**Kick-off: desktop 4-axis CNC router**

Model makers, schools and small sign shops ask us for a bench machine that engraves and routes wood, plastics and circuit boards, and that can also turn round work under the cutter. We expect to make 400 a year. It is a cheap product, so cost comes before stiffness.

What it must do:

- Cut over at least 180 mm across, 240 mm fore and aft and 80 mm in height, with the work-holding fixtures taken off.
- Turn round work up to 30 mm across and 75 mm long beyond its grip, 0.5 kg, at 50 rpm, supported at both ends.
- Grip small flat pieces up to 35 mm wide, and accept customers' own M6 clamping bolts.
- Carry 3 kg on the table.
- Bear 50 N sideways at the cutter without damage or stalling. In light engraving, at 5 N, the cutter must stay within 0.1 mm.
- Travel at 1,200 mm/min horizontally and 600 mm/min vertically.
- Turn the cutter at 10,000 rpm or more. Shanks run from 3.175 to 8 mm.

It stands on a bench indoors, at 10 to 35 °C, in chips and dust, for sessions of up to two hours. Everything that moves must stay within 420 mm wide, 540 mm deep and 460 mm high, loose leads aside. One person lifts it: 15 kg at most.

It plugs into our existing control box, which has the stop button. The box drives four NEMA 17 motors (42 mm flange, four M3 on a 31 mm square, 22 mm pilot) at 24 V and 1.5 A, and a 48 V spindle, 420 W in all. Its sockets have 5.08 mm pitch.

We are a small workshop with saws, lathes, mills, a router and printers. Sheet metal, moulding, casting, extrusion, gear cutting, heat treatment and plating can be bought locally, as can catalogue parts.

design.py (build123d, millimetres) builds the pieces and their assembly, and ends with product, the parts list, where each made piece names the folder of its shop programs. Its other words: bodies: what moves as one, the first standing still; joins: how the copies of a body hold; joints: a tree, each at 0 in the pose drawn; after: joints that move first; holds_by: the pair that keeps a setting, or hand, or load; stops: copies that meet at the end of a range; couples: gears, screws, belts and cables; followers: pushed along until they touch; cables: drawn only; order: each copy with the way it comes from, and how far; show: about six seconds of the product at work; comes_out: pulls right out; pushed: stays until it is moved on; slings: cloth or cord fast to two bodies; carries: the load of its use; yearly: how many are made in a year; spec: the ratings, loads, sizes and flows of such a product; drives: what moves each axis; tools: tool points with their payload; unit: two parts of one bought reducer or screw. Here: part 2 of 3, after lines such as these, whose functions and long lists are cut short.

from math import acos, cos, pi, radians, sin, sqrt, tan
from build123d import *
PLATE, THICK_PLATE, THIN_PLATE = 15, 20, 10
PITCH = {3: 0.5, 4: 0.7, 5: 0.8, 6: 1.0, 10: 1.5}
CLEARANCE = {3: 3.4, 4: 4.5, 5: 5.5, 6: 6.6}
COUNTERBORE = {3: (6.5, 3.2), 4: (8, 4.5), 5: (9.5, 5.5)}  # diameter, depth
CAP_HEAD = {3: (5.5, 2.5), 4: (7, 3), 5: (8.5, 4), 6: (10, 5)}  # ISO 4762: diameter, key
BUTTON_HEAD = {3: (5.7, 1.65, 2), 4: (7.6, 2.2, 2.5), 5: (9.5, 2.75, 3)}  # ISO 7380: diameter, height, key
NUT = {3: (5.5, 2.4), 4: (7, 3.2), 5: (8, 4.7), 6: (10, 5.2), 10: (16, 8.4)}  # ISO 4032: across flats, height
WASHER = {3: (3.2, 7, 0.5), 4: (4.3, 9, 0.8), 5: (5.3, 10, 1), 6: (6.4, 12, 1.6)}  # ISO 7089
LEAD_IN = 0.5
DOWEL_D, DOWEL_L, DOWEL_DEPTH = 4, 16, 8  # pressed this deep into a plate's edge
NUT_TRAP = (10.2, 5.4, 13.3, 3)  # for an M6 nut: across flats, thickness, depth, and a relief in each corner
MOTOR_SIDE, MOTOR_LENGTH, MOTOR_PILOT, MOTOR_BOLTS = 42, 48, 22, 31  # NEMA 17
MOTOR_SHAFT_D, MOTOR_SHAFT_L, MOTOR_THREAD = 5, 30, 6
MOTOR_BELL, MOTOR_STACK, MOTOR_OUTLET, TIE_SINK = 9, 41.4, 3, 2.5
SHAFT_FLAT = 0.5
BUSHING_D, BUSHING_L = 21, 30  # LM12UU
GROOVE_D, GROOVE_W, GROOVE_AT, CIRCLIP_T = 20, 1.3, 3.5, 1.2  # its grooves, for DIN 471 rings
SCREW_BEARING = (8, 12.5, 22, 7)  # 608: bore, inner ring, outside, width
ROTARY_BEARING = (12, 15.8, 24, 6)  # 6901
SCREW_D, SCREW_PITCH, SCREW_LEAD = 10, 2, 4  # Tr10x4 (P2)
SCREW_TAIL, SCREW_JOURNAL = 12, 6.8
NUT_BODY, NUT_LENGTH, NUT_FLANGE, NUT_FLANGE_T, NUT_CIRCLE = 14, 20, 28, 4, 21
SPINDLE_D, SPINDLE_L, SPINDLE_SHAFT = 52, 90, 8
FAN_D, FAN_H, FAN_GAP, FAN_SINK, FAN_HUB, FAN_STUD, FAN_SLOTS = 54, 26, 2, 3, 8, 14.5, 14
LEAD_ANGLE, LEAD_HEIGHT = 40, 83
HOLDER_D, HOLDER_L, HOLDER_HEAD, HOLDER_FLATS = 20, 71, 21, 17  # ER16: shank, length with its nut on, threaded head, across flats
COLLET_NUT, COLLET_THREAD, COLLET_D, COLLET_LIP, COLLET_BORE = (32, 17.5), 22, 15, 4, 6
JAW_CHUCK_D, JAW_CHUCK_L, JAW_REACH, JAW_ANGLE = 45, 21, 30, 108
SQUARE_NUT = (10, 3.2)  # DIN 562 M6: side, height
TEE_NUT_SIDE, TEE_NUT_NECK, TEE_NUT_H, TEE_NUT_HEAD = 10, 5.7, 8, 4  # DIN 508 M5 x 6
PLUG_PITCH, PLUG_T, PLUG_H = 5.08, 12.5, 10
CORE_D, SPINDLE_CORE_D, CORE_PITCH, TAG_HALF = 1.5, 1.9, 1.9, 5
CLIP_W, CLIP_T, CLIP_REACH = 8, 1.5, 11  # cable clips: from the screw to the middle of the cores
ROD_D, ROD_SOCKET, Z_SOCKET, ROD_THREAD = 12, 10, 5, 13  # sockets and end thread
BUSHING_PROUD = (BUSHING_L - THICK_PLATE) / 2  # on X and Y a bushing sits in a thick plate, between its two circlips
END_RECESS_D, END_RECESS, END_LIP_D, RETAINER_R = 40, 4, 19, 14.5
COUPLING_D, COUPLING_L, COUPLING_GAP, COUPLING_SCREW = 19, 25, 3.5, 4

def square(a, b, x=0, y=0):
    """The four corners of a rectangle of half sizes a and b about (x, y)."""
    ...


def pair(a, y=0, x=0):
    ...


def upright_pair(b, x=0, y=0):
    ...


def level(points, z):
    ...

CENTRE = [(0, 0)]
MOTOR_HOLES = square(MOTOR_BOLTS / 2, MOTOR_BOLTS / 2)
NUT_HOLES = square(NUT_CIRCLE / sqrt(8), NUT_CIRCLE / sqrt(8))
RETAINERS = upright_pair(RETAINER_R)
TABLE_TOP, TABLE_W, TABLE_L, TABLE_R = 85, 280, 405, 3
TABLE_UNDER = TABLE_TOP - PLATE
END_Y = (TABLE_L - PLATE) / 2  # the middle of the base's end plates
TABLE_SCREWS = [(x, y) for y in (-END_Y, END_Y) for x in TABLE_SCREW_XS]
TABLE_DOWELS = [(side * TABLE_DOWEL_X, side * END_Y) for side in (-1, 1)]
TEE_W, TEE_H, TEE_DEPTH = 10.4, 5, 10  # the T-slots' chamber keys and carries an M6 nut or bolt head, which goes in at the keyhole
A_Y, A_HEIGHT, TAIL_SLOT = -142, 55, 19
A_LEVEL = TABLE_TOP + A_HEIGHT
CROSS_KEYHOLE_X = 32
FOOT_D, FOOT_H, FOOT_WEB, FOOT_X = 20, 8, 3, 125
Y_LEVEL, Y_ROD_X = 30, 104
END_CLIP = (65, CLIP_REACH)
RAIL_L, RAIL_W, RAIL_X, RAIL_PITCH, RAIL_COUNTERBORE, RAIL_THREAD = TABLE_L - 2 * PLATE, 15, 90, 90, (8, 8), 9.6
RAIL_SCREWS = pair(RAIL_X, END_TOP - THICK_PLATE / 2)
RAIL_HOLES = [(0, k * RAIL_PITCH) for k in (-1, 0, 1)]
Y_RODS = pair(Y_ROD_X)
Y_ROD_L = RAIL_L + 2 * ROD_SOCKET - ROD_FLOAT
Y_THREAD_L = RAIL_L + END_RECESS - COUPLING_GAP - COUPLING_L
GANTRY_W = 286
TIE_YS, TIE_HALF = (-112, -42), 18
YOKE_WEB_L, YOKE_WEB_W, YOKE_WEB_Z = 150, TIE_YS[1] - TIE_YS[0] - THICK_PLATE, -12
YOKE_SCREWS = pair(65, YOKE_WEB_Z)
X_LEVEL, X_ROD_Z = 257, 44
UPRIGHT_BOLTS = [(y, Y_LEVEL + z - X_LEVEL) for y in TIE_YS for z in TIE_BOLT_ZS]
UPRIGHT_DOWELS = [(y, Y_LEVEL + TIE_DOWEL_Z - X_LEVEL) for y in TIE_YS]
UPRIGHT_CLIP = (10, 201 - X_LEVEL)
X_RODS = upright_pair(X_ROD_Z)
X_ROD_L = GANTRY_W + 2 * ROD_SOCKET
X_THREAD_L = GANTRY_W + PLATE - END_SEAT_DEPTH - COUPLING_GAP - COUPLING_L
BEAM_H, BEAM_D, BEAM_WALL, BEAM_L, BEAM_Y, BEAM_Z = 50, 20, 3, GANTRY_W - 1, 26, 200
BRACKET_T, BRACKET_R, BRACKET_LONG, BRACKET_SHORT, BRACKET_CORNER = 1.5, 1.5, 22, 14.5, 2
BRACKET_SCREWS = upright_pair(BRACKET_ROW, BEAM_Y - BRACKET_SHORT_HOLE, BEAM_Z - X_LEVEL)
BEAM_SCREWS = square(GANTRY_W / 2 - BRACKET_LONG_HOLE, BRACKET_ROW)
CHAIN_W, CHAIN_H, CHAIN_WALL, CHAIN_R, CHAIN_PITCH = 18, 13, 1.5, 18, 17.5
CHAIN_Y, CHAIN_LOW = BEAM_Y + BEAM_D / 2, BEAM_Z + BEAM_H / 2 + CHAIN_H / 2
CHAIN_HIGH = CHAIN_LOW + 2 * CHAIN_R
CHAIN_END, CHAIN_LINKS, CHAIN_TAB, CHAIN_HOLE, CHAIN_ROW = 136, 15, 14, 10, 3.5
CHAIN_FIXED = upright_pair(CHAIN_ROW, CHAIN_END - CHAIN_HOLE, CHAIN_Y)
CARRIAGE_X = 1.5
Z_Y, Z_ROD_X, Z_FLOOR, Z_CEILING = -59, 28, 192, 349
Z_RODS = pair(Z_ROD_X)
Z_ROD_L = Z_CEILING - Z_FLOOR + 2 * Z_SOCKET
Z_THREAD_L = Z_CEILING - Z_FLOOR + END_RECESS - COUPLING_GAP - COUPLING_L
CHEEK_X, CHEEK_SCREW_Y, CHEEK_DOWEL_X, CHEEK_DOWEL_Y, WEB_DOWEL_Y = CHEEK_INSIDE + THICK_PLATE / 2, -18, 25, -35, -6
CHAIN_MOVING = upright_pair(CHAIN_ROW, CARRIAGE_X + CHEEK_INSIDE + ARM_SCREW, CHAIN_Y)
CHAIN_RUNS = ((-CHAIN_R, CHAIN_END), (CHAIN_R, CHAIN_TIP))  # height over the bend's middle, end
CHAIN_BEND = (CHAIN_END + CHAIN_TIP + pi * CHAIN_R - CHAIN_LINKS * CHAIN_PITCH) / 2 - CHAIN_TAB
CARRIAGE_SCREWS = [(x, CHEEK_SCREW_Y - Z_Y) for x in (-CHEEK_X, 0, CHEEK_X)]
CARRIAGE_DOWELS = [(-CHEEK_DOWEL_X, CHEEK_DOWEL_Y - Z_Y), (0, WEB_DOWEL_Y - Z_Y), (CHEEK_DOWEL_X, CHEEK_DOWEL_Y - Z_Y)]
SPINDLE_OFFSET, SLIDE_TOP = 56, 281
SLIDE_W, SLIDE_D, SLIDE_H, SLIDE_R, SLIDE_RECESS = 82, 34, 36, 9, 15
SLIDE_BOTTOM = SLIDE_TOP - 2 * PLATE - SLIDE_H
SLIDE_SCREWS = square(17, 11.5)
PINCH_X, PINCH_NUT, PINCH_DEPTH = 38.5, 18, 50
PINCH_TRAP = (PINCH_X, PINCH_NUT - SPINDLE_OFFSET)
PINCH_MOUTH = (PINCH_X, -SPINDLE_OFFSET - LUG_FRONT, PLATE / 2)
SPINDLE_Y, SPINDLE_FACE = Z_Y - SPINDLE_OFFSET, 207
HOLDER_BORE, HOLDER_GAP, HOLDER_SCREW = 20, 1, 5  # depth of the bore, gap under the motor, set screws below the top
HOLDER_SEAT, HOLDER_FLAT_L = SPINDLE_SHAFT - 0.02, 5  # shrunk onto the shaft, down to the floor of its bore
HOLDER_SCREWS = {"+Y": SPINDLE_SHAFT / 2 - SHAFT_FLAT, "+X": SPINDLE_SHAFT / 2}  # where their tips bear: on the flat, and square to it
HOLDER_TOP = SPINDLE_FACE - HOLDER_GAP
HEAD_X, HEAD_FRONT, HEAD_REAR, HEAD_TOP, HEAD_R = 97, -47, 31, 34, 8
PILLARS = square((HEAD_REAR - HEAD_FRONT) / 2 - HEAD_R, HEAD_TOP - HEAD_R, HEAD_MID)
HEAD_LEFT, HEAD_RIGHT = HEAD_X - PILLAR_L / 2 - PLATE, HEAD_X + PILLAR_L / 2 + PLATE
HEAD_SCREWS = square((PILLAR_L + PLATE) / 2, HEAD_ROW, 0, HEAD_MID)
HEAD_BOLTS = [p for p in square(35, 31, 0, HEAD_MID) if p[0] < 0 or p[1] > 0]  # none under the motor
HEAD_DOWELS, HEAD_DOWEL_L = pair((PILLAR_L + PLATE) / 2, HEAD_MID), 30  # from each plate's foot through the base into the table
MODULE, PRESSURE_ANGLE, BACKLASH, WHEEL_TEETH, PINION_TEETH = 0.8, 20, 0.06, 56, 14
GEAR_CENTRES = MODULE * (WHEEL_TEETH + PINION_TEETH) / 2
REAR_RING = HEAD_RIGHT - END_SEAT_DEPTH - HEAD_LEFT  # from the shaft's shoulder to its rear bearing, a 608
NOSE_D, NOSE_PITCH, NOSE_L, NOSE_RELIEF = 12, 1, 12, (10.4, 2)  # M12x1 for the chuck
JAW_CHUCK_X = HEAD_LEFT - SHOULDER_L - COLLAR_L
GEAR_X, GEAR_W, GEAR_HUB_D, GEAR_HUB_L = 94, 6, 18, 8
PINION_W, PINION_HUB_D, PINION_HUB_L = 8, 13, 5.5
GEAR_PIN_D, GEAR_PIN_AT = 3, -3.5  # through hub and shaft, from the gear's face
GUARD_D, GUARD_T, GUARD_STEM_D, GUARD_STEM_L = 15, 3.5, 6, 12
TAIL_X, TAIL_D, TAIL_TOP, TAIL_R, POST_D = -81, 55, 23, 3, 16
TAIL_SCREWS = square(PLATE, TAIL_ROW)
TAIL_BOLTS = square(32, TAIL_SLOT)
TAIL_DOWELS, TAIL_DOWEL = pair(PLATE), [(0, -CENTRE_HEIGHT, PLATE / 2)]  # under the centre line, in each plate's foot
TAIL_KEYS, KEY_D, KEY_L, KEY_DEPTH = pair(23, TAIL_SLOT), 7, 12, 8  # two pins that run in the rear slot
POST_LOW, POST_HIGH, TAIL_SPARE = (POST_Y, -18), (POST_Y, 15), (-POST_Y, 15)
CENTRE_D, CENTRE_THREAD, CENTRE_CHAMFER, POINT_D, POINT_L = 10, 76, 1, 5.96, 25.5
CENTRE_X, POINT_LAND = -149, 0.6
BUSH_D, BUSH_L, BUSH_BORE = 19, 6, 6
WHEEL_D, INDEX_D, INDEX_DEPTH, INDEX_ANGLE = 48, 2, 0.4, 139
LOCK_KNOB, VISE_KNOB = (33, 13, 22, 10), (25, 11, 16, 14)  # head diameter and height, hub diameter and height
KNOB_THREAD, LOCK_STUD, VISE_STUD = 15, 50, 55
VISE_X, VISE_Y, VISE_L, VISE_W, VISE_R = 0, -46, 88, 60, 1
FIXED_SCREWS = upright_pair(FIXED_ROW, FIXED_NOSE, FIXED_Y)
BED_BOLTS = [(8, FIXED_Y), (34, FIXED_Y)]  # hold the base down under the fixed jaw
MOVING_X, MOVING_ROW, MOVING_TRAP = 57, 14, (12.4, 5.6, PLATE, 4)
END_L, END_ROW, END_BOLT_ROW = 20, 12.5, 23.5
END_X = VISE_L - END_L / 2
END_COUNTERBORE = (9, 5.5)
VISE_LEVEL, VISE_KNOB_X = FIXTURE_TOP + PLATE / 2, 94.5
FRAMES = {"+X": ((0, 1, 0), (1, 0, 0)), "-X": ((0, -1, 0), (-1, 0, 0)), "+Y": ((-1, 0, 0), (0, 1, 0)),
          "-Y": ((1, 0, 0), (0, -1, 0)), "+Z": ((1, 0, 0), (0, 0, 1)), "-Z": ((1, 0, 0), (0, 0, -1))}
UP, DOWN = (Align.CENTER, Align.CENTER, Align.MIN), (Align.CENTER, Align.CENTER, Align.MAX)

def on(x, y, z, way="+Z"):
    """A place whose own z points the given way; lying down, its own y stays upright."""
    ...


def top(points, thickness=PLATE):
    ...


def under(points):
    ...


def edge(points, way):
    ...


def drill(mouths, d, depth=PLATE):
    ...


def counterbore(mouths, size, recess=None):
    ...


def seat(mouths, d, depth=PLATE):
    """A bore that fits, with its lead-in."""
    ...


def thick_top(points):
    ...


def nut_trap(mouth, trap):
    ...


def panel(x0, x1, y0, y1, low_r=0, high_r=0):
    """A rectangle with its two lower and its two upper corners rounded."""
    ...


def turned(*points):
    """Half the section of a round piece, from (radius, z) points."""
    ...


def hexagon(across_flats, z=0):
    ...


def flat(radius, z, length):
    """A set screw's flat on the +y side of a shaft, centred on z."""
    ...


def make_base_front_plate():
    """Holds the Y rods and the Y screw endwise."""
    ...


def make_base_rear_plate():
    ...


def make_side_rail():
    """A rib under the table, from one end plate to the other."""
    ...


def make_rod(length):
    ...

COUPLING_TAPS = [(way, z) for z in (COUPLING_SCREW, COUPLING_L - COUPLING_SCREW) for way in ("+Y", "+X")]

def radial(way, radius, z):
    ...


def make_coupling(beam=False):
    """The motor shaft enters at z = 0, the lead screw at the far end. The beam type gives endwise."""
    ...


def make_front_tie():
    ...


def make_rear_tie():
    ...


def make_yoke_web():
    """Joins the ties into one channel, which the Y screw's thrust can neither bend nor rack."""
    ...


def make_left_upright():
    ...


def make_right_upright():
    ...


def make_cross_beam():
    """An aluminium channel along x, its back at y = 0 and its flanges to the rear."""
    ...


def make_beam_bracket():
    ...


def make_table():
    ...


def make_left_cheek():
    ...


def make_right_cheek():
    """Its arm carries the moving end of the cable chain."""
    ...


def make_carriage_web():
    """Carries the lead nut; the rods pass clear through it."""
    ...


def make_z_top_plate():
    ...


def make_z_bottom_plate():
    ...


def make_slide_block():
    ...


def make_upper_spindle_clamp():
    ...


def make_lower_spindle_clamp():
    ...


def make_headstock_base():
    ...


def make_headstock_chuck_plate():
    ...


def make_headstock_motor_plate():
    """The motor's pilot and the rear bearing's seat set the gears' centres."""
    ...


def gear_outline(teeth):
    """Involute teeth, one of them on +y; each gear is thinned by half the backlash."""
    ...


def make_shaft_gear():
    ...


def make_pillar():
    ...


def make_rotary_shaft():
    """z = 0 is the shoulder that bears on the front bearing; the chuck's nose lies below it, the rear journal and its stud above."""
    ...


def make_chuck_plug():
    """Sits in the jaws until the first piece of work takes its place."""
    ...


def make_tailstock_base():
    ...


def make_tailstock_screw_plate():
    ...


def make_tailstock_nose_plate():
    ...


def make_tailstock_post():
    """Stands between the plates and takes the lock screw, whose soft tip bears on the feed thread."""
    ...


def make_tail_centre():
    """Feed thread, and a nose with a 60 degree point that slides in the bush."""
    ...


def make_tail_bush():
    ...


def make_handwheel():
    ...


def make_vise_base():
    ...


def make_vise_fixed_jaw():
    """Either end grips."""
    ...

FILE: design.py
def make_vise_moving_jaw():
    """The nut on the screw's tip turns in its window, and pushes or draws the jaw."""
    with BuildPart() as jaw:
        extrude(panel(-PLATE / 2, PLATE / 2, -VISE_W / 2, VISE_W / 2, VISE_R, VISE_R), PLATE)
        counterbore(top(upright_pair(MOVING_ROW)), 5)
        nut_trap(on(0, 0, PLATE) * Rot(0, 0, 90), MOVING_TRAP)
        drill([on(PLATE / 2, 0, PLATE / 2, "+X")], CLEARANCE[6], PLATE / 2)
    return jaw.part


def make_vise_end_block():
    """The vise screw runs in its trapped nut."""
    with BuildPart() as block:
        extrude(panel(-END_L / 2, END_L / 2, -VISE_W / 2, VISE_W / 2, VISE_R, VISE_R), PLATE)
        counterbore(top(upright_pair(END_ROW) + upright_pair(END_BOLT_ROW)), 5, END_COUNTERBORE)
        nut_trap(on(0, 0, PLATE) * Rot(0, 0, 90), NUT_TRAP)
        drill([on(END_L / 2, 0, PLATE / 2, "+X")], CLEARANCE[6], END_L)
    return block.part


# ================================================================ standard parts
def shank(d, length):
    tip = min(0.12 * d, 0.6)
    return [(0, -length), (d / 2 - tip, -length), (d / 2, tip - length), (d / 2, 0)]


def make_cap_screw(d, length):
    head, key = CAP_HEAD[d]
    with BuildPart() as screw:
        revolve(turned(*shank(d, length), (head / 2, 0), (head / 2, 0.9 * d), (0.45 * head, d), (0, d)), Axis.Z)
        extrude(hexagon(key, d), -0.55 * d, mode=Mode.SUBTRACT)
    return screw.part


def make_button_screw(d, length):
    head, height, key = BUTTON_HEAD[d]
    with BuildPart() as screw:
        revolve(turned(*shank(d, length), (head / 2, 0), (head / 2, 0.15 * height), (0.45 * head, 0.4 * height), (0.34 * head, 0.75 * height), (0.2 * head, height), (0, height)), Axis.Z)
        extrude(hexagon(key, height), -0.6 * height, mode=Mode.SUBTRACT)
    return screw.part


def make_pan_screw(d, length, head=5.6, height=2.4):
    with BuildPart() as screw:
        revolve(turned(*shank(d, length), (head / 2, 0), (head / 2, 0.45 * height), (0.29 * head, height), (0, height)), Axis.Z)
        with Locations((0, 0, height)):
            Box(d, d / 4, height / 2, align=DOWN, mode=Mode.SUBTRACT)
            Box(d / 4, d, height / 2, align=DOWN, mode=Mode.SUBTRACT)
    return screw.part


def make_stud(d, length):
    with BuildPart() as stud:
        revolve(turned(*shank(d, length), (0, 0)), Axis.Z)
    return stud.part


def make_set_screw(d, length):
    with BuildPart() as screw:
        revolve(turned(*shank(d, length), (0, 0)), Axis.Z)
        extrude(hexagon(d / 2), -0.39 * length, mode=Mode.SUBTRACT)
    return screw.part


def make_nut(d, insert=0):
    flats, height = NUT[d]
    bevel = 0.062 * flats
    with BuildPart() as nut:
        extrude(hexagon(flats), height)
        revolve(turned((0, 0), (flats / 2, 0), (0.6 * flats, 1.3 * bevel), (0.6 * flats, height - 1.3 * bevel), (flats / 2, height), (0, height)), Axis.Z, mode=Mode.INTERSECT)
        if insert:
            with Locations((0, 0, height)):
                Cone(0.47 * flats, 0.4 * flats, insert, align=UP)
        drill(under(CENTRE), d, height + insert)
    return nut.part


def make_ring(bore, outside, width):
    with BuildPart() as ring:
        Cylinder(outside / 2, width, align=UP)
        drill(under(CENTRE), bore, width)
    return ring.part


def make_square_nut():
    side, height = SQUARE_NUT
    with BuildPart() as nut:
        Box(side, side, height, align=UP)
        drill(under(CENTRE), 6, height)
    return nut.part


def make_tee_nut():
    """The top of its neck is z = 0; it slides along x."""
    with BuildPart() as nut:
        Box(TEE_NUT_SIDE, TEE_NUT_NECK, TEE_NUT_H, align=DOWN)
        with Locations((0, 0, -TEE_NUT_H)):
            Box(TEE_NUT_SIDE, TEE_NUT_SIDE, TEE_NUT_HEAD, align=UP)
        drill(top(CENTRE, 0), 5, TEE_NUT_H)
    return nut.part


def make_dowel(d, length):
    with BuildPart() as dowel:
        Cylinder(d / 2, length, align=UP)
        chamfer(dowel.edges().filter_by(GeomType.CIRCLE), d / 10)
    return dowel.part


def make_spring_pin():
    """ISO 8752 along z about its middle, closed to its hole; the slit is left out."""
    with BuildPart() as pin:
        Cylinder(GEAR_PIN_D / 2, GEAR_HUB_D)
        chamfer(pin.edges().filter_by(GeomType.CIRCLE), 0.3)
        Cylinder(0.3 * GEAR_PIN_D, GEAR_HUB_D, mode=Mode.SUBTRACT)
    return pin.part


def make_inner_ring(bearing):
    return make_ring(bearing[0], bearing[1], bearing[3])


def make_outer_ring(bearing):
    _, inner, outside, width = bearing
    with BuildPart() as ring:
        add(make_ring(inner + 0.1, outside, width))
        drill(under(CENTRE) + top(CENTRE, width), outside - 3, 0.3)
    return ring.part


def make_ball_bushing():
    # LM12UU with its two ring grooves and wipers; the ball circuits are left out
    with BuildPart() as bushing:
        Cylinder(BUSHING_D / 2, BUSHING_L, align=UP)
        chamfer(bushing.edges().filter_by(GeomType.CIRCLE), LEAD_IN)
        for z in (GROOVE_AT, BUSHING_L - GROOVE_AT - GROOVE_W):
            revolve(turned((GROOVE_D / 2, z), (BUSHING_D, z), (BUSHING_D, z + GROOVE_W), (GROOVE_D / 2, z + GROOVE_W)), Axis.Z, mode=Mode.SUBTRACT)
        drill(under(CENTRE), ROD_D + 0.04, BUSHING_L)
        drill(under(CENTRE) + top(CENTRE, BUSHING_L), BUSHING_D - 3, LEAD_IN)
    return bushing.part


def make_circlip():
    """DIN 471, with its lugs and their eyes toward +y."""
    r = GROOVE_D / 2
    with BuildPart() as clip:
        with BuildSketch():
            with Locations((0, -0.6)):
                Circle(r + 2.1)
            with Locations(pair(3, r + 1.6)):
                Circle(2.2)
                Circle(1, mode=Mode.SUBTRACT)
            Circle(r, mode=Mode.SUBTRACT)
            with Locations((0, r)):
                Rectangle(2, r, mode=Mode.SUBTRACT)
        extrude(amount=CIRCLIP_T)
    return clip.part


def make_foot():
    with BuildPart() as foot:
        Cone(FOOT_D / 2 - 1, FOOT_D / 2, FOOT_H, align=DOWN)
        drill([on(0, 0, -FOOT_H, "-Z")], 10, FOOT_H - FOOT_WEB)
        drill(top(CENTRE, 0), CLEARANCE[4])
    return foot.part


# ================================================================ bought units
def motor_section(corner, z, side=MOTOR_SIDE):
    with BuildSketch(Plane.XY.offset(z)) as section:
        Rectangle(side, side)
        chamfer(section.vertices(), corner)
    return section.sketch


def make_stepper():
    """Flange at z = 0, shaft along +z, lead outlet toward -y."""
    with BuildPart() as motor:
        extrude(motor_section(6, 0, MOTOR_STACK), -MOTOR_LENGTH)
        extrude(motor_section(3, 0), -MOTOR_BELL)
        extrude(motor_section(3, -MOTOR_LENGTH), MOTOR_BELL)
        Cylinder(MOTOR_PILOT / 2, 2, align=UP)
        with Locations((0, -MOTOR_SIDE / 2, MOTOR_BELL / 2 - MOTOR_LENGTH)):
            Box(10, 2 * MOTOR_OUTLET, 6)
        drill(top(CENTRE, 2), MOTOR_SHAFT_D + 0.05, MOTOR_LENGTH + 2)
        drill(top(CENTRE, -MOTOR_BELL - 2), 26, 26)
        drill([on(0, 0, -MOTOR_LENGTH, "-Z")], 9, 3)
        drill(top(MOTOR_HOLES, 0), 3, MOTOR_LENGTH)
        drill(edge(level(MOTOR_HOLES, -MOTOR_LENGTH), "-Z"), 6, TIE_SINK)
    return motor.part


def make_stepper_rotor():
    with BuildPart() as rotor:
        with Locations((0, 0, MOTOR_SHAFT_L)):
            Cylinder(MOTOR_SHAFT_D / 2, MOTOR_SHAFT_L + MOTOR_LENGTH - 3, align=DOWN)
        with Locations((0, 0, -MOTOR_BELL - 2.1)):
            Cylinder(12.8, 25.8, align=DOWN)
        flat(MOTOR_SHAFT_D / 2, MOTOR_SHAFT_L - 10, 20)
    return rotor.part


def make_lead_screw(length):
    # The thread runs from z = 0 to length, between the coupling's tail and the bearing's journal; it is drawn as rings
    r, root, journal, end = SCREW_D / 2, SCREW_D / 2 - 1, SCREW_BEARING[0] / 2, length + SCREW_JOURNAL
    grooves = [p for k in range(1, int(length / SCREW_PITCH) - 2) for z in [k * SCREW_PITCH] for p in ((r, z - 0.6), (root, z), (r, z + 0.6))]
    with BuildPart() as screw:
        revolve(turned((0, -SCREW_TAIL), (journal - LEAD_IN, -SCREW_TAIL), (journal, LEAD_IN - SCREW_TAIL), (journal, 0), (r, 0), *grooves,
                       (r, length), (journal, length), (journal, end - LEAD_IN), (journal - LEAD_IN, end), (0, end)), Axis.Z)
        flat(journal, -SCREW_TAIL + 5, 10)
        drill(top(CENTRE, end), 5, ROD_THREAD)
    return screw.part


def make_lead_nut():
    # Flange on z = 0; below it the nut, its preload spring and the follower that takes up the backlash, drawn as one
    r = NUT_BODY / 2
    with BuildPart() as nut:
        Cylinder(NUT_FLANGE / 2, NUT_FLANGE_T, align=UP)
        Cylinder(r, NUT_LENGTH, align=DOWN)
        for z in (-9, -11, -13, -15):
            revolve(turned((r - 1, z), (r, z), (r, z + 1), (r - 1, z + 1)), Axis.Z, mode=Mode.SUBTRACT)
        drill(top(CENTRE, NUT_FLANGE_T), SCREW_D + 0.1, NUT_FLANGE_T + NUT_LENGTH)
        drill(top(NUT_HOLES, NUT_FLANGE_T), CLEARANCE[3], NUT_FLANGE_T)
    return nut.part


def make_spindle_motor():
    """Its lower face is z = 0; the leads leave under the fan."""
    r = SPINDLE_D / 2
    with BuildPart() as motor:
        Cylinder(r, SPINDLE_L, align=UP)
        chamfer(motor.edges().filter_by(GeomType.CIRCLE), 1)
        revolve(turned((r - 0.4, SPINDLE_L - 4), (r, SPINDLE_L - 4), (r, SPINDLE_L - 3), (r - 0.4, SPINDLE_L - 3)), Axis.Z, mode=Mode.SUBTRACT)
        with Locations(Rot(0, 0, LEAD_ANGLE) * on(r, 0, LEAD_HEIGHT, "+X")):
            Box(9, 5, 4)
        drill(under(CENTRE), SPINDLE_SHAFT + 0.05, SPINDLE_L)
        drill(top(CENTRE, SPINDLE_L - 10), 35, SPINDLE_L - 20)
    return motor.part


def make_spindle_rotor():
    r, end, shoulder = SPINDLE_SHAFT / 2, -HOLDER_GAP - HOLDER_BORE, SPINDLE_L + FAN_GAP + FAN_H - FAN_SINK - FAN_HUB
    with BuildPart() as rotor:
        revolve(turned((0, end), (r - LEAD_IN, end), (r, end + LEAD_IN), (r, 10.1), (17, 10.1), (17, SPINDLE_L - 10.1), (r, SPINDLE_L - 10.1),
                       (r, shoulder), (2.5, shoulder), (2.5, shoulder + FAN_STUD), (0, shoulder + FAN_STUD)), Axis.Z)
        flat(r, -HOLDER_GAP - HOLDER_SCREW, HOLDER_FLAT_L)
    return rotor.part


def make_spindle_fan():
    r = FAN_D / 2
    with BuildPart() as fan:
        revolve(turned((r - 2, 0), (r, 0), (r, FAN_H - 1.5), (r - 1.5, FAN_H), (21, FAN_H), (6, FAN_H - FAN_SINK), (2.5, FAN_H - FAN_SINK),
                       (2.5, FAN_H - FAN_SINK - FAN_HUB), (6, FAN_H - FAN_SINK - FAN_HUB), (6, FAN_H - FAN_SINK - 2), (21, FAN_H - 2), (r - 2, FAN_H - 2)), Axis.Z)
        with BuildSketch(), PolarLocations(0, FAN_SLOTS):
            Polygon((7.5, -0.8), (20, -2.6), (20, 2.6), (7.5, 0.8), align=None)
        extrude(amount=FAN_H, mode=Mode.SUBTRACT)
        with PolarLocations(18, FAN_SLOTS // 2, start_angle=180 / FAN_SLOTS):
            Box(17, 1.2, FAN_H - FAN_SINK - 1, align=UP)
    return fan.part


def make_collet_holder():
    """Goes on the motor shaft at z = 0; the collet in its mouth is drawn in one with it."""
    r, head, mouth, end = HOLDER_D / 2, COLLET_THREAD / 2, COLLET_D / 2, -HOLDER_L
    with BuildPart() as holder:
        revolve(turned((0, end), (mouth, end), (mouth, end + COLLET_LIP), (head, end + COLLET_LIP), (head, end + HOLDER_HEAD), (r, end + HOLDER_HEAD),
                       (r, -LEAD_IN), (r - LEAD_IN, 0), (0, 0)), Axis.Z)
        seat(top(CENTRE, 0), HOLDER_SEAT, HOLDER_BORE)
        drill([on(0, 0, end, "-Z")], COLLET_BORE, 30)
        drill([radial(way, r, -HOLDER_SCREW) for way in HOLDER_SCREWS], 4, r)
        with Locations(level(pair(HOLDER_FLATS / 2 + 2), -35)):  # for a spanner
            Box(4, 2 * r, 10, mode=Mode.SUBTRACT)
        with Locations((0, 0, end)), PolarLocations(4.75, 8):  # the collet's slits
            Box(4.5, 0.6, 3, align=UP, mode=Mode.SUBTRACT)
    return holder.part


def make_collet_nut():
    """In its place on the holder, with six slots for its spanner."""
    r, head, mouth, end = COLLET_NUT[0] / 2, COLLET_THREAD / 2, COLLET_D / 2, -HOLDER_L
    back = end + COLLET_NUT[1]
    with BuildPart() as nut:
        revolve(turned((mouth, end), (r - 1.5, end), (r, end + 1.5), (r, back - 1), (r - 1, back), (head, back), (head, end + COLLET_LIP), (mouth, end + COLLET_LIP)), Axis.Z)
        with Locations((0, 0, end)), PolarLocations(r, 6):
            Box(4, 5, 10, align=UP, mode=Mode.SUBTRACT)
    return nut.part


def make_rotary_chuck():
    """Its back is z = 0: knurled scroll ring, body with tommy holes, three stepped jaws."""
    r = JAW_CHUCK_D / 2
    with BuildPart() as chuck:
        revolve(turned((NOSE_D / 2, 0), (r, 0), (r, 8), (r - 1.5, 8), (r - 1.5, 8.6), (r - 0.5, 8.6), (r - 0.5, JAW_CHUCK_L - 1), (r - 1.5, JAW_CHUCK_L),
                       (5, JAW_CHUCK_L), (5, NOSE_L + 1), (NOSE_D / 2, NOSE_L + 1)), Axis.Z)
        with BuildSketch(), PolarLocations(r, 48):
            Rectangle(0.7, 0.7, rotation=45)
        extrude(amount=8, mode=Mode.SUBTRACT)
        with Locations((0, 0, JAW_CHUCK_L)), PolarLocations(r, 3):
            Box(6, 8, 7, align=DOWN, mode=Mode.SUBTRACT)
        for angle in (0, 120, 240):
            for outside, height in ((r - 2, JAW_CHUCK_L + 2), (15, JAW_CHUCK_L + 5), (10, JAW_REACH)):
                with Locations(Rot(0, 0, angle) * Pos(GUARD_STEM_D / 2, 0, JAW_CHUCK_L - 5)):
                    Box(outside - GUARD_STEM_D / 2, 6, height - JAW_CHUCK_L + 5, align=(Align.MIN, Align.CENTER, Align.MIN))
            drill([Rot(0, 0, angle - 28) * on(r, 0, JAW_CHUCK_L - 4, "+X")], 3.5, 6)
    return chuck.part


def make_motor_pinion():
    with BuildPart() as pinion:
        extrude(gear_outline(PINION_TEETH), PINION_W)
        with Locations((0, 0, PINION_W)):
            Cylinder(PINION_HUB_D / 2, PINION_HUB_L, align=UP)
        drill(under(CENTRE), MOTOR_SHAFT_D, PINION_W + PINION_HUB_L)
        drill([radial("+Y", PINION_HUB_D / 2, PINION_W + PINION_HUB_L / 2)], 3, PINION_HUB_D / 2)
    return pinion.part


def make_star_knob(sizes):
    """The hub's face is z = 0; seven lobes."""
    head_d, head_h, hub_d, hub_h = sizes
    with BuildPart() as knob:
        with BuildSketch(Plane.XY.offset(hub_h)) as star:
            Circle(head_d / 2)
            with PolarLocations(0.68 * head_d, 7, start_angle=90):
                Circle(0.26 * head_d, mode=Mode.SUBTRACT)
            fillet(star.vertices(), head_d / 16)
        extrude(amount=head_h)
        revolve(turned((0, 0), (hub_d / 2, 0), (head_d / 2 + 1, hub_h), (head_d / 2 + 1, hub_h + head_h - 3), (0.3 * head_d, hub_h + head_h), (0, hub_h + head_h)), Axis.Z, mode=Mode.INTERSECT)
        Cone(hub_d / 2 - 1, hub_d / 2, hub_h, align=UP)
        drill(under(CENTRE), 6, KNOB_THREAD)
    return knob.part


def chain_band(height):
    """The chain's path, height thick: along the beam, round the bend and back to the carriage; z = 0 is the middle of the bend."""
    with BuildSketch(Plane.XZ) as band:
        with Locations((CHAIN_BEND, 0)):
            Circle(CHAIN_R + height / 2)
            Circle(CHAIN_R - height / 2, mode=Mode.SUBTRACT)
            Rectangle(2 * CHAIN_R, 4 * CHAIN_R, align=(Align.MIN, Align.CENTER), mode=Mode.SUBTRACT)
        for z, end in CHAIN_RUNS:
            add(panel(CHAIN_BEND, end, z - height / 2, z + height / 2))
    return band.sketch


def make_cable_chain():
    channel, gap = CHAIN_W - 2 * CHAIN_WALL - 1, CHAIN_PITCH / 2
    with BuildPart() as chain:
        extrude(chain_band(CHAIN_H), CHAIN_W / 2, both=True)
        extrude(chain_band(CHAIN_H - 2 * CHAIN_WALL), channel / 2, both=True, mode=Mode.SUBTRACT)
        for z, end in CHAIN_RUNS:
            links = int((end - CHAIN_TAB - CHAIN_BEND) / CHAIN_PITCH)
            with Locations([(end - CHAIN_TAB - (k + 0.75) * CHAIN_PITCH, 0, z) for k in range(links)]):
                Box(gap, channel, CHAIN_H, mode=Mode.SUBTRACT)
                with Locations((0, -CHAIN_W / 2, 0), (0, CHAIN_W / 2, 0)):
                    Box(gap, 1.2, CHAIN_H, mode=Mode.SUBTRACT)
            with Locations((end - CHAIN_TAB / 2, 0, z)):
                Box(CHAIN_TAB, channel, CHAIN_H, align=UP, mode=Mode.SUBTRACT)
            drill(top(upright_pair(CHAIN_ROW, end - CHAIN_HOLE), z), CLEARANCE[3], CHAIN_H / 2)
        with Locations([Pos(CHAIN_BEND, 0, 0) * Rot(0, angle, 0) * Pos(-CHAIN_R, 0, 0) for angle in (-56, 0, 56)]):
            Box(CHAIN_H + 2, channel, gap, mode=Mode.SUBTRACT)
    return chain.part


def poles(count):
    return [((k - (count - 1) / 2) * PLUG_PITCH, 0) for k in range(count)]


def make_terminal_plug(count):
    """Screw-terminal plug at 5.08 pitch: the wires enter at z = 0, the keyed pins point down."""
    with BuildPart() as plug:
        Box(count * PLUG_PITCH, PLUG_T, PLUG_H, align=DOWN)
        with Locations([(x, -2, -PLUG_H) for x, _ in poles(count)]):
            Cylinder(2.3, 8, align=DOWN)
        with Locations((0, 0, -PLUG_H)):
            Box(count * PLUG_PITCH, 4, 8, align=DOWN)
        drill(top(poles(count), 0), 3, 1)
        drill([on(x, PLUG_T / 2, -PLUG_H / 2, "+Y") for x, _ in poles(count)], 3.5, 3)
        drill([on(x, -2, -PLUG_H - 8, "-Z") for x, _ in poles(count)], 2, 7)
    return plug.part


def make_spindle_connector():
    """A mated pair of two-pole housings along z, with the latch on one side."""
    with BuildPart() as connector:
        Box(12, 7, 9, align=DOWN)
        Box(10, 6, 8, align=UP)
        with Locations((0, -4, 0)):
            Box(4, 2, 10)
    return connector.part


def make_cable_clip(cores, d):
    """Its screw is at the origin; it presses the cores, which run along y, onto the plate."""
    width = cores * CORE_PITCH
    with BuildPart() as clip:
        extrude(panel(-CLIP_W / 2, CLIP_REACH, -CLIP_W / 2, CLIP_W / 2, 1, 1), CLIP_T)
        with Locations((CLIP_REACH, 0, 0)):
            Box(width + 2 * CLIP_T, CLIP_W, d + CLIP_T, align=UP)
            Box(width, CLIP_W, d, align=UP, mode=Mode.SUBTRACT)
        drill(under(CENTRE), CLEARANCE[3], CLIP_T)
    return clip.part


def make_lead_tag():
    """A marker clipped over the four cores of a lead, which run along z."""
    with BuildPart() as tag:
        Box(12, 3.2, 2 * TAG_HALF)
        Box(4 * CORE_PITCH, CORE_D + 0.2, 2 * TAG_HALF, mode=Mode.SUBTRACT)
    return tag.part


# ================================================================ places
CX = CARRIAGE_X
X_INSIDE, X_OUTSIDE = GANTRY_W / 2, GANTRY_W / 2 + PLATE
SLIDE_BLOCK_Z = SLIDE_BOTTOM + PLATE
TAIL_LEFT = TAIL_X - 1.5 * PLATE

FRONT_PLATE = on(0, -TABLE_L / 2, Y_LEVEL, "+Y")
REAR_PLATE = on(0, TABLE_L / 2, Y_LEVEL, "-Y")
LEFT_UPRIGHT = on(-X_OUTSIDE, 0, X_LEVEL, "+X")
RIGHT_UPRIGHT = on(X_INSIDE, 0, X_LEVEL, "+X")
BRACKETS = [on(-X_INSIDE, BEAM_Y, BEAM_Z, "-Y"), on(X_INSIDE, BEAM_Y, BEAM_Z, "-Y") * Rot(0, 0, 180)]
RAILS = [on(x, 0, TABLE_UNDER - THICK_PLATE) for x, _ in RAIL_SCREWS]
TIES = [on(0, TIE_YS[0] + THICK_PLATE / 2, Y_LEVEL, "-Y"), on(0, TIE_YS[1] - THICK_PLATE / 2, Y_LEVEL, "+Y")]
CHEEKS = [on(CX + x - THICK_PLATE / 2, 0, X_LEVEL, "+X") for x, _ in pair(CHEEK_X)]
Y_BUSHINGS = [tie * Pos(x, y, -BUSHING_PROUD) for tie in TIES for x, y in Y_RODS]
X_BUSHINGS = [plate * Pos(x, y, -BUSHING_PROUD) for plate in CHEEKS for x, y in X_RODS]
TOP_PLATE = on(CX, Z_Y, Z_CEILING)
BOTTOM_PLATE = on(CX, Z_Y, Z_FLOOR - PLATE)
UPPER_CLAMP = on(CX, Z_Y, SLIDE_TOP - PLATE)
LOWER_CLAMP = on(CX, Z_Y, SLIDE_BOTTOM)
SPINDLE = on(CX, SPINDLE_Y, SPINDLE_FACE)
HOLDER = on(CX, SPINDLE_Y, HOLDER_TOP)
HEAD_BASE = on(HEAD_X, A_Y, TABLE_TOP)
CHUCK_PLATE = on(HEAD_LEFT, A_Y, A_LEVEL, "+X")
MOTOR_PLATE = on(HEAD_RIGHT - PLATE, A_Y, A_LEVEL, "+X")
SHAFT_GEAR = on(GEAR_X, A_Y, A_LEVEL, "+X")
PINION = on(GEAR_X - (PINION_W - GEAR_W) / 2, A_Y - GEAR_CENTRES, A_LEVEL, "+X")
JAW_CHUCK = on(JAW_CHUCK_X, A_Y, A_LEVEL, "-X") * Rot(0, 0, JAW_ANGLE)
TAIL_BASE = on(TAIL_X, A_Y, TABLE_TOP)
SCREW_PLATE, POST, NOSE_PLATE = (on(TAIL_LEFT + k * PLATE, A_Y, A_LEVEL, "+X") for k in range(3))
LOCK = on(TAIL_X, A_Y - CENTRE_D / 2 - LOCK_STUD, A_LEVEL, "-Y")
VISE = on(VISE_X, VISE_Y, TABLE_TOP)
MOVING_JAW, END_BLOCK = (VISE * Pos(x, 0, PLATE) for x in (MOVING_X, END_X))

# The X, Y, Z and A motors; each one's own z points along its shaft.
MOTORS = [on(X_OUTSIDE, 0, X_LEVEL, "-X"), REAR_PLATE * Rot(0, 0, 90), on(CX, Z_Y, Z_CEILING + PLATE, "-Z"), on(HEAD_RIGHT, A_Y - GEAR_CENTRES, A_LEVEL, "-X")]
ROTORS = [motor * Rot(0, 0, turn) for motor, turn in zip(MOTORS, (-45, 135, 40, 0))]
COUPLINGS = [rotor * Pos(0, 0, PLATE + COUPLING_GAP) for rotor in ROTORS[:3]]
LEAD_SCREWS = [coupling * Pos(0, 0, COUPLING_L) for coupling in COUPLINGS]
LEAD_NUTS = [on(CX - PLATE / 2, 0, X_LEVEL, "-X"), TIES[0] * Pos(0, 0, THICK_PLATE), on(CX, Z_Y, SLIDE_BLOCK_Z, "-Z")]
# The floors of the three recesses, and the far faces of the journals' inner rings.
RECESSES = [LEFT_UPRIGHT * on(0, 0, END_RECESS, "-Z"), FRONT_PLATE * Pos(0, 0, PLATE - END_RECESS), BOTTOM_PLATE * Pos(0, 0, PLATE - END_RECESS)]
SCREW_ENDS = [screw * Pos(0, 0, length + SCREW_BEARING[3]) for screw, length in zip(LEAD_SCREWS, (X_THREAD_L, Y_THREAD_L, Z_THREAD_L))]
REAR_SEAT = CHUCK_PLATE * Pos(0, 0, REAR_RING)
SHAFT_END = REAR_SEAT * Pos(0, 0, SCREW_BEARING[3])

PLUGS = [on(171, -22, 146), on(112, 262, PLUG_T / 2, "-Y"), on(171, 8, 112), on(HEAD_RIGHT + 7.5, A_Y + 17, 140) * Rot(0, 0, -90)]  # X, Y, Z, A
SPINDLE_PLUG = on(166, -8, 126)
TAGS = [on(182, -12, 206) * Rot(0, 30, 0), on(190, -10, 148) * Rot(0, -35, 0)]
CLIPS = [REAR_PLATE * under([END_CLIP])[0] * Rot(0, 0, 90), RIGHT_UPRIGHT * top([UPRIGHT_CLIP])[0]]
CONNECTOR = on(30, 8, 371) * Rot(0, 40, 0)


def at(place, mouths, sink=0):
    """Mouths of a placed piece, in the product's frame; sink goes down into a counterbore."""
    return [place * mouth * Pos(0, 0, -sink) for mouth in mouths]


def xyz(place, *point):
    return [round(v, 2) for v in (place * Pos(*point or (0, 0, 0))).position]


if __name__ == "__main__":
    stepper, rotor, bushing, lead_nut, coupling = make_stepper(), make_stepper_rotor(), make_ball_bushing(), make_lead_nut(), make_coupling()
    rail, bracket, foot, pillar, plug = make_side_rail(), make_beam_bracket(), make_foot(), make_pillar(), make_terminal_plug(4)
    x_rod, y_rod, z_rod = make_rod(X_ROD_L), make_rod(Y_ROD_L), make_rod(Z_ROD_L)
    dowel, long_dowel, key = make_dowel(DOWEL_D, DOWEL_L), make_dowel(DOWEL_D, HEAD_DOWEL_L), make_dowel(KEY_D, KEY_L)
    screw_inner, screw_outer = make_inner_ring(SCREW_BEARING), make_outer_ring(SCREW_BEARING)
    cap = {size: make_cap_screw(*size) for size in ((3, 12), (3, 16), (3, 20), (4, 12), (4, 20), (4, 25), (4, 40), (5, 16), (5, 20), (5, 25), (5, 35), (6, 25), (6, 30), (6, 50))}
    button = {size: make_button_screw(*size) for size in ((3, 6), (3, 8), (4, 10), (5, 10), (5, 16))}
    grub = {size: make_set_screw(*size) for size in ((3, 4), (4, 5))}
    washer = {d: make_ring(*WASHER[d]) for d in WASHER}
    nut, lock_nut = {d: make_nut(d) for d in (6, 10)}, {4: make_nut(4, 1.8), 5: make_nut(5, 1.5)}
    tie_screw, circlip, square_nut, tee_nut, tag = make_pan_screw(3, 35), make_circlip(), make_square_nut(), make_tee_nut(), make_lead_tag()
    sunk = {d: depth for d, (_, depth) in COUNTERBORE.items()}
    raised = {d: Pos(0, 0, t) for d, (_, _, t) in WASHER.items()}

    feet = [on(x, y, FOOT_H) for x, y in square(FOOT_X, END_Y)]
    gantry_bolts = at(LEFT_UPRIGHT, under(UPRIGHT_BOLTS)) + at(RIGHT_UPRIGHT, top(UPRIGHT_BOLTS))
    retainers = [p for recess in RECESSES for p in at(recess, top(RETAINERS, 0))]

    motor_screws = [p for motor in (MOTORS[0], MOTORS[1], MOTORS[3]) for p in at(motor, top(MOTOR_HOLES))]
    pinch_bolts = [p * on(*PINCH_MOUTH, "-Y") for p in (LOWER_CLAMP, UPPER_CLAMP)]
    tail_bolts = at(TAIL_BASE, top(TAIL_BOLTS))
    sunk_set = ((MOTOR_SHAFT_D / 2 - SHAFT_FLAT, MOTOR_SHAFT_D / 2), (SCREW_BEARING[0] / 2 - SHAFT_FLAT, SCREW_BEARING[0] / 2))
    set_screws = [radial(way, tip + 5, z) for (way, z), tip in zip(COUPLING_TAPS, sum(sunk_set, ()))]

    assembly = Compound(children=[
        FRONT_PLATE * make_base_front_plate(),  # Base front plate-1
        REAR_PLATE * make_base_rear_plate(),  # Base rear plate-1
        *[p * rail for p in RAILS],  # Side rail
        *[p * cap[5, 25] for plate in (FRONT_PLATE, REAR_PLATE) for p in at(plate, under(RAIL_SCREWS))],  # Rail screw
        *[p * foot for p in feet],  # Foot
        *[p * on(0, 0, -FOOT_WEB, "-Z") * cap[4, 12] for p in feet],  # Foot screw
        *[on(x, -RAIL_L / 2 - ROD_SOCKET, Y_LEVEL, "+Y") * y_rod for x, _ in Y_RODS],  # Y rod
        *[p * button[5, 16] for p in at(FRONT_PLATE, under(Y_RODS))],  # Y rod screw
        on(0, 0, TABLE_UNDER) * make_table(),  # Table-1
        *[p * dowel for p in top(TABLE_DOWELS, TABLE_UNDER - DOWEL_DEPTH)],  # Table dowel
        *[p * cap[5, 25] for p in top(TABLE_SCREWS, TABLE_TOP)],  # Table screw
        *[p * cap[4, 20] for place in RAILS for p in at(place, under(RAIL_HOLES), RAIL_COUNTERBORE[1])],  # Rib screw

        TIES[0] * make_front_tie(),  # Front tie-1
        TIES[1] * make_rear_tie(),  # Rear tie-1
        on(0, sum(TIE_YS) / 2, Y_LEVEL + YOKE_WEB_Z - THIN_PLATE / 2) * make_yoke_web(),  # Yoke web-1
        *[p * cap[4, 25] for tie in TIES for p in at(tie, thick_top(YOKE_SCREWS), sunk[4])],  # Yoke screw
        *[p * bushing for p in Y_BUSHINGS],  # Y ball bushing
        *[p * Pos(0, 0, z) * circlip for p in Y_BUSHINGS + X_BUSHINGS for z in (GROOVE_AT + GROOVE_W - CIRCLIP_T, BUSHING_L - GROOVE_AT - GROOVE_W)],  # Bushing circlip
        *[p * dowel for p in at(LEFT_UPRIGHT, under(UPRIGHT_DOWELS), PLATE + DOWEL_DEPTH) + at(RIGHT_UPRIGHT, top(UPRIGHT_DOWELS), PLATE + DOWEL_DEPTH)],  # Gantry dowel

        LEFT_UPRIGHT * make_left_upright(),  # Left upright-1
        RIGHT_UPRIGHT * make_right_upright(),  # Right upright-1
        *[p * washer[6] for p in gantry_bolts],  # Gantry washer
        *[p * raised[6] * cap[6, 30] for p in gantry_bolts],  # Gantry bolt
        *[on(-X_ROD_L / 2, 0, X_LEVEL + z, "+X") * x_rod for _, z in X_RODS],  # X rod
        *[p * button[5, 16] for p in at(LEFT_UPRIGHT, under(X_RODS)) + at(RIGHT_UPRIGHT, top(X_RODS))],  # X rod screw
        on(0, BEAM_Y, BEAM_Z) * make_cross_beam(),  # Cross beam-1
        *[p * bracket for p in BRACKETS],  # Beam bracket
        *[p * button[4, 10] for p in at(LEFT_UPRIGHT, top(BRACKET_SCREWS), -BRACKET_T) + at(RIGHT_UPRIGHT, under(BRACKET_SCREWS), -BRACKET_T)],  # Bracket screw
        *[on(x, BEAM_Y - BRACKET_T, BEAM_Z + z, "-Y") * button[4, 10] for x, z in BEAM_SCREWS],  # Beam screw
        *[on(x, BEAM_Y + BEAM_WALL, BEAM_Z + z, "+Y") * lock_nut[4] for x, z in BEAM_SCREWS],  # Beam nut
        on(0, CHAIN_Y, CHAIN_LOW + CHAIN_R) * make_cable_chain(),  # Cable chain-1
        *[p * button[3, 6] for p in top(CHAIN_FIXED, CHAIN_LOW - CHAIN_H / 2 + CHAIN_WALL)],  # Chain screw
        *[p * button[3, 8] for p in top(CHAIN_MOVING, CHAIN_HIGH - CHAIN_H / 2 + CHAIN_WALL)],  # Chain arm screw

        *[p * stepper for p in MOTORS],  # Stepper
        *[p * rotor for p in ROTORS],  # Stepper rotor
        *[p * tie_screw for motor in MOTORS for p in at(motor, edge(level(MOTOR_HOLES, -MOTOR_LENGTH), "-Z"), TIE_SINK)],  # Stepper tie screw
        *[p * raised[3] * cap[3, 20] for p in motor_screws],  # Motor screw
        *[p * cap[3, 16] for p in at(TOP_PLATE, under(MOTOR_HOLES), sunk[3])],  # Z motor screw
        *[p * washer[3] for p in motor_screws],  # Motor washer
        *[p * coupling for p in COUPLINGS[::2]],  # Coupling
        COUPLINGS[1] * make_coupling(beam=True),  # Y coupling-1
        *[p * grub[4, 5] for place in COUPLINGS for p in at(place, set_screws)],  # Coupling set screw
        LEAD_SCREWS[0] * make_lead_screw(X_THREAD_L),  # X lead screw-1
        LEAD_SCREWS[1] * make_lead_screw(Y_THREAD_L),  # Y lead screw-1
        LEAD_SCREWS[2] * make_lead_screw(Z_THREAD_L),  # Z lead screw-1
        *[p * lead_nut for p in LEAD_NUTS],  # Lead nut
        *[p * cap[3, 12] for place in LEAD_NUTS for p in at(place, top(NUT_HOLES, NUT_FLANGE_T))],  # Flange screw
        *[p * Pos(0, 0, -SCREW_BEARING[3]) * screw_inner for p in RECESSES],  # Screw bearing inner ring
        *[p * Pos(0, 0, -SCREW_BEARING[3]) * screw_outer for p in RECESSES],  # Screw bearing outer ring
        *[p * washer[4] for p in retainers],  # Retaining washer
        *[p * raised[4] * button[4, 10] for p in retainers],  # Retaining screw
        *[p * washer[5] for p in SCREW_ENDS],  # Journal washer
        *[p * raised[5] * button[5, 10] for p in SCREW_ENDS],  # Journal screw

        on(CX - PLATE / 2, 0, X_LEVEL, "+X") * make_carriage_web(),  # Carriage web-1
        CHEEKS[0] * make_left_cheek(),  # Left cheek-1
        CHEEKS[1] * make_right_cheek(),  # Right cheek-1
        *[p * bushing for p in X_BUSHINGS],  # X ball bushing
        BOTTOM_PLATE * make_z_bottom_plate(),  # Z bottom plate-1
        TOP_PLATE * make_z_top_plate(),  # Z top plate-1
        *[on(CX + x, Z_Y + y, z - DOWEL_DEPTH) * dowel for z in (Z_FLOOR, Z_CEILING) for x, y in CARRIAGE_DOWELS],  # Carriage dowel
        *[p * cap[4, 20] for p in at(BOTTOM_PLATE, under(CARRIAGE_SCREWS), sunk[4]) + at(TOP_PLATE, top(CARRIAGE_SCREWS), sunk[4])],  # Carriage screw
        *[on(CX + x, Z_Y, Z_FLOOR - Z_SOCKET) * z_rod for x, _ in Z_RODS],  # Z rod
        *[p * cap[5, 16] for p in at(BOTTOM_PLATE, under(Z_RODS), sunk[5]) + at(TOP_PLATE, top(Z_RODS), sunk[5])],  # Z rod screw

        on(CX, Z_Y, SLIDE_BLOCK_Z) * make_slide_block(),  # Slide block-1
        *[on(CX + x, Z_Y, SLIDE_BLOCK_Z + SLIDE_H / 2, way) * bushing for way in ("-Z", "+Z") for x, _ in Z_RODS],  # Z ball bushing
        LOWER_CLAMP * make_lower_spindle_clamp(),  # Lower spindle clamp-1
        UPPER_CLAMP * make_upper_spindle_clamp(),  # Upper spindle clamp-1
        *[p * cap[4, 20] for p in at(LOWER_CLAMP, under(SLIDE_SCREWS), sunk[4]) + at(UPPER_CLAMP, top(SLIDE_SCREWS), sunk[4])],  # Slide screw
        *[p * washer[6] for p in pinch_bolts],  # Pinch washer
        *[p * raised[6] * cap[6, 50] for p in pinch_bolts],  # Pinch bolt
        *[p * on(PINCH_X, PINCH_TRAP[1] - NUT_TRAP[1] / 2, PLATE / 2, "+Y") * Rot(0, 0, 90) * nut[6] for p in (LOWER_CLAMP, UPPER_CLAMP)],  # Pinch nut
        SPINDLE * make_spindle_motor(),  # Spindle motor-1
        SPINDLE * make_spindle_rotor(),  # Spindle rotor-1
        SPINDLE * Pos(0, 0, SPINDLE_L + FAN_GAP) * make_spindle_fan(),  # Spindle fan-1
        SPINDLE * Pos(0, 0, SPINDLE_L + FAN_GAP + FAN_H - FAN_SINK) * lock_nut[5],  # Fan nut-1
        HOLDER * make_collet_holder(),  # Collet holder-1
        HOLDER * make_collet_nut(),  # Collet nut-1
        *[HOLDER * radial(way, tip + 5, -HOLDER_SCREW) * grub[4, 5] for way, tip in HOLDER_SCREWS.items()],  # Holder set screw

        HEAD_BASE * make_headstock_base(),  # Headstock base-1
        CHUCK_PLATE * make_headstock_chuck_plate(),  # Headstock chuck plate-1
        MOTOR_PLATE * make_headstock_motor_plate(),  # Headstock motor plate-1
        *[p * cap[5, 20] for p in at(HEAD_BASE, under(HEAD_SCREWS), sunk[5])],  # Headstock screw
        *[p * cap[6, 30] for p in at(HEAD_BASE, top(HEAD_BOLTS))],  # Headstock bolt
        *[p * pillar for p in at(CHUCK_PLATE, top(PILLARS))],  # Pillar
        *[p * cap[4, 20] for p in at(CHUCK_PLATE, under(PILLARS), sunk[4]) + at(MOTOR_PLATE, top(PILLARS), sunk[4])],  # Pillar screw
        *[p * long_dowel for p in at(HEAD_BASE, under(HEAD_DOWELS), PLATE + DOWEL_DEPTH)],  # Headstock dowel
        CHUCK_PLATE * make_inner_ring(ROTARY_BEARING),  # Rotary bearing inner ring-1
        CHUCK_PLATE * make_outer_ring(ROTARY_BEARING),  # Rotary bearing outer ring-1
        REAR_SEAT * screw_inner,  # Rear bearing inner ring-1
        REAR_SEAT * screw_outer,  # Rear bearing outer ring-1
        CHUCK_PLATE * make_rotary_shaft(),  # Rotary shaft-1
        SHAFT_END * washer[5],  # Shaft washer-1
        SHAFT_END * raised[5] * lock_nut[5],  # Shaft nut-1
        SHAFT_GEAR * make_shaft_gear(),  # Shaft gear-1
        SHAFT_GEAR * radial("+Y", 0, GEAR_PIN_AT) * make_spring_pin(),  # Gear pin-1
        PINION * make_motor_pinion(),  # Motor pinion-1
        PINION * radial("+Y", MOTOR_SHAFT_D / 2 - SHAFT_FLAT + 4, PINION_W + PINION_HUB_L / 2) * grub[3, 4],  # Pinion set screw-1
        JAW_CHUCK * make_rotary_chuck(),  # Rotary chuck-1
        JAW_CHUCK * Pos(0, 0, JAW_REACH) * make_chuck_plug(),  # Chuck plug-1

        TAIL_BASE * make_tailstock_base(),  # Tailstock base-1
        SCREW_PLATE * make_tailstock_screw_plate(),  # Tailstock screw plate-1
        POST * make_tailstock_post(),  # Tailstock post-1
        NOSE_PLATE * make_tailstock_nose_plate(),  # Tailstock nose plate-1
        *[p * cap[5, 20] for p in at(TAIL_BASE, under(TAIL_SCREWS), sunk[5])],  # Tailstock screw
        *[p * cap[4, 40] for p in at(SCREW_PLATE, under([POST_HIGH]), sunk[4]) + at(NOSE_PLATE, top([POST_LOW]), sunk[4])],  # Post screw
        *[p * dowel for p in at(TAIL_BASE, under(TAIL_DOWELS), PLATE + DOWEL_DEPTH)],  # Tailstock dowel
        *[p * key for p in at(TAIL_BASE, under(TAIL_KEYS), KEY_DEPTH)],  # Tailstock key
        *[p * washer[6] for p in tail_bolts],  # Tailstock washer
        *[p * raised[6] * cap[6, 25] for p in tail_bolts],  # Tailstock bolt
        *[p * square_nut for p in at(TAIL_BASE, under(TAIL_BOLTS), TEE_H - TEE_DEPTH)],  # Tailstock nut
        NOSE_PLATE * Pos(0, 0, PLATE - BUSH_L) * make_tail_bush(),  # Tail bush-1
        on(CENTRE_X, A_Y, A_LEVEL, "+X") * make_tail_centre(),  # Tail centre-1
        on(CENTRE_X, A_Y, A_LEVEL, "+X") * Rot(0, 0, INDEX_ANGLE) * make_handwheel(),  # Handwheel-1
        on(CENTRE_X + PLATE, A_Y, A_LEVEL, "+X") * nut[10],  # Handwheel nut-1
        LOCK * make_stud(6, LOCK_STUD),  # Lock stud-1
        LOCK * Pos(0, 0, -KNOB_THREAD) * make_star_knob(LOCK_KNOB),  # Lock knob-1

        VISE * make_vise_base(),  # Vise base-1
        VISE * Pos(0, 0, PLATE) * make_vise_fixed_jaw(),  # Vise fixed jaw-1
        *[p * cap[5, 16] for p in at(VISE, top(FIXED_SCREWS, PLATE + THIN_PLATE), sunk[5])],  # Fixed jaw screw
        MOVING_JAW * make_vise_moving_jaw(),  # Vise moving jaw-1
        *[p * tee_nut for p in at(MOVING_JAW, top(upright_pair(MOVING_ROW), 0))],  # Vise keeper
        *[p * cap[5, 16] for p in at(MOVING_JAW, top(upright_pair(MOVING_ROW)), sunk[5])],  # Keeper screw
        *[p * cap[5, 20] for p in at(END_BLOCK, top(upright_pair(END_ROW)), sunk[5]) + at(VISE, top(BED_BOLTS), sunk[5])],  # Vise screw
        END_BLOCK * make_vise_end_block(),  # Vise end block-1
        *[p * cap[5, 35] for p in at(END_BLOCK, top(upright_pair(END_BOLT_ROW)), sunk[5])],  # Vise bolt
        END_BLOCK * on(NUT_TRAP[1] / 2, 0, PLATE / 2, "-X") * Rot(0, 0, 90) * nut[6],  # Vise nut-1
        MOVING_JAW * on(-MOVING_TRAP[1] / 2, 0, PLATE / 2, "+X") * nut[6],  # Vise thrust nut-1
        on(VISE_KNOB_X + KNOB_THREAD, VISE_Y, VISE_LEVEL, "+X") * make_stud(6, VISE_STUD),  # Vise stud-1
        on(VISE_KNOB_X, VISE_Y, VISE_LEVEL, "+X") * make_star_knob(VISE_KNOB),  # Vise knob-1

        *[p * plug for p in PLUGS],  # Motor plug
        *[p * tag for p in TAGS],  # Lead tag
        CLIPS[0] * make_cable_clip(4, CORE_D),  # Lead clip-1
        CLIPS[1] * make_cable_clip(6, SPINDLE_CORE_D),  # Loom clip-1
        *[p * Pos(0, 0, CLIP_T) * button[3, 8] for p in CLIPS],  # Clip screw
        SPINDLE_PLUG * make_terminal_plug(2),  # Spindle plug-1
        CONNECTOR * make_spindle_connector(),  # Spindle connector-1
    ])


# ================================================================ the product
def n(name, first=1, last=None):
    """Names of the copies first to last."""
    return [f"{name}-{k}" for k in range(first, (last or first) + 1)]


def one(*names):
    return [f"{name}-1" for name in names]


def made(material, finish, *names):
    return {name: {"folder": name.lower().replace(" ", "_"), "material": material, "finish": finish} for name in names}


def bought(what, *names, **more):
    return {name: {"bought": what, **more} for name in names}


def black(what, *names):
    return bought(what, *names, finish="blackened steel")


def thread(d, start, end, male=False, pitch=None):
    return {"male": male, "d": d, "pitch": pitch or PITCH[d], "from": list(start), "to": list(end)}


def pressed(copies, *hosts):
    return [[copy, host, "press"] for copy, host in zip(copies, one(*hosts))]


def put(copies, way, travel):
    return {"put": copies, "from": list(FRAMES[way][1]), "travel": travel}


def group(name, first, *steps):
    return {"group": name, "steps": [{"put": first}, *steps]}


def bearing(kind, k=1):
    return n(f"{kind} bearing inner ring", k) + n(f"{kind} bearing outer ring", k)


def end_bearing_steps(k, way):
    return [put(bearing("Screw", k), way, 20), put(n("Retaining washer", 2 * k - 1, 2 * k), way, 10), put(n("Retaining screw", 2 * k - 1, 2 * k), way, 20)]


def motor_group(name, k, back):
    return group(name, n("Stepper", k) + n("Stepper rotor", k), put(n("Stepper tie screw", 4 * k - 3, 4 * k), back, 45))


def bushed_plate(plate, bushings, first_clip, outer, low, high):
    """A plate's group: each bushing is pressed in from the outer face until the circlip that it wears seats there; its second circlip follows."""
    clips = {way: n("Bushing circlip", first_clip + k) + n("Bushing circlip", first_clip + k + 2) for k, way in enumerate((low, high))}
    inner = high if outer == low else low
    return [*[group(f"clipped {copy}", [copy], put([clip], outer, 10)) for copy, clip in zip(bushings, clips[outer])],
            group(plate.lower(), one(plate), *[put([f"@clipped {copy}"], outer, 35) for copy in bushings], put(clips[inner], inner, 10))]


def set_screw_steps(k, end):
    """The two set screws at the motor's (0) or the lead screw's (1) end of coupling k."""
    place, first = COUPLINGS[k - 1], 4 * k - 3 + 2 * end
    return [{"put": n("Coupling set screw", first + j), "from": [b - a for a, b in zip(xyz(place), xyz(place, *FRAMES[way][1]))], "travel": 40}
            for j, way in enumerate(("+Y", "+X"))]


def slot_nut_step(k):
    """A tailstock nut goes down the keyhole and along its T-slot."""
    return {"put": n("Tailstock nut", k), "path": [[CROSS_KEYHOLE_X - TAIL_X - TAIL_BOLTS[k - 1][0], 0, 0], [0, 0, 2 * TEE_DEPTH]]}


def screw_body(k, axis):
    return (n("Stepper rotor", k) + [COUPLING_COPIES[k - 1]] + n("Coupling set screw", 4 * k - 3, 4 * k) + n(f"{axis} lead screw")
            + n("Screw bearing inner ring", k) + n("Journal washer", k) + n("Journal screw", k))


def coupling_threads():
    bores = 2 * [MOTOR_SHAFT_D] + 2 * [SCREW_BEARING[0]]
    return [thread(4, xyz(radial(way, COUPLING_D / 2, z)), xyz(radial(way, bore / 2, z))) for (way, z), bore in zip(COUPLING_TAPS, bores)]


COUPLING_COPIES = ["Coupling-1", "Y coupling-1", "Coupling-2"]
GREY = "#b9bdb9 plastic"
STEPPER = "stepper motor NEMA 17, 42 x 48, shaft 5 x 30, 1.8 deg, 1.5 A, 0.45 N m"
LEAD_SCREW = "rolled lead screw Tr10x4 (P2) with machined ends and anti-backlash flange nut"
SPINDLE_MOTOR = "brushed DC spindle motor 52 mm, 48 V, 200 W at the shaft, at most 6.25 A at full load, 12000 rpm, with fan and suppression capacitors"
COLLET_HOLDER = "ER16 collet holder, shrink fit for an 8 mm shaft, balanced for 12000 rpm, with nut, spanners and five collets for 3 to 8 mm"
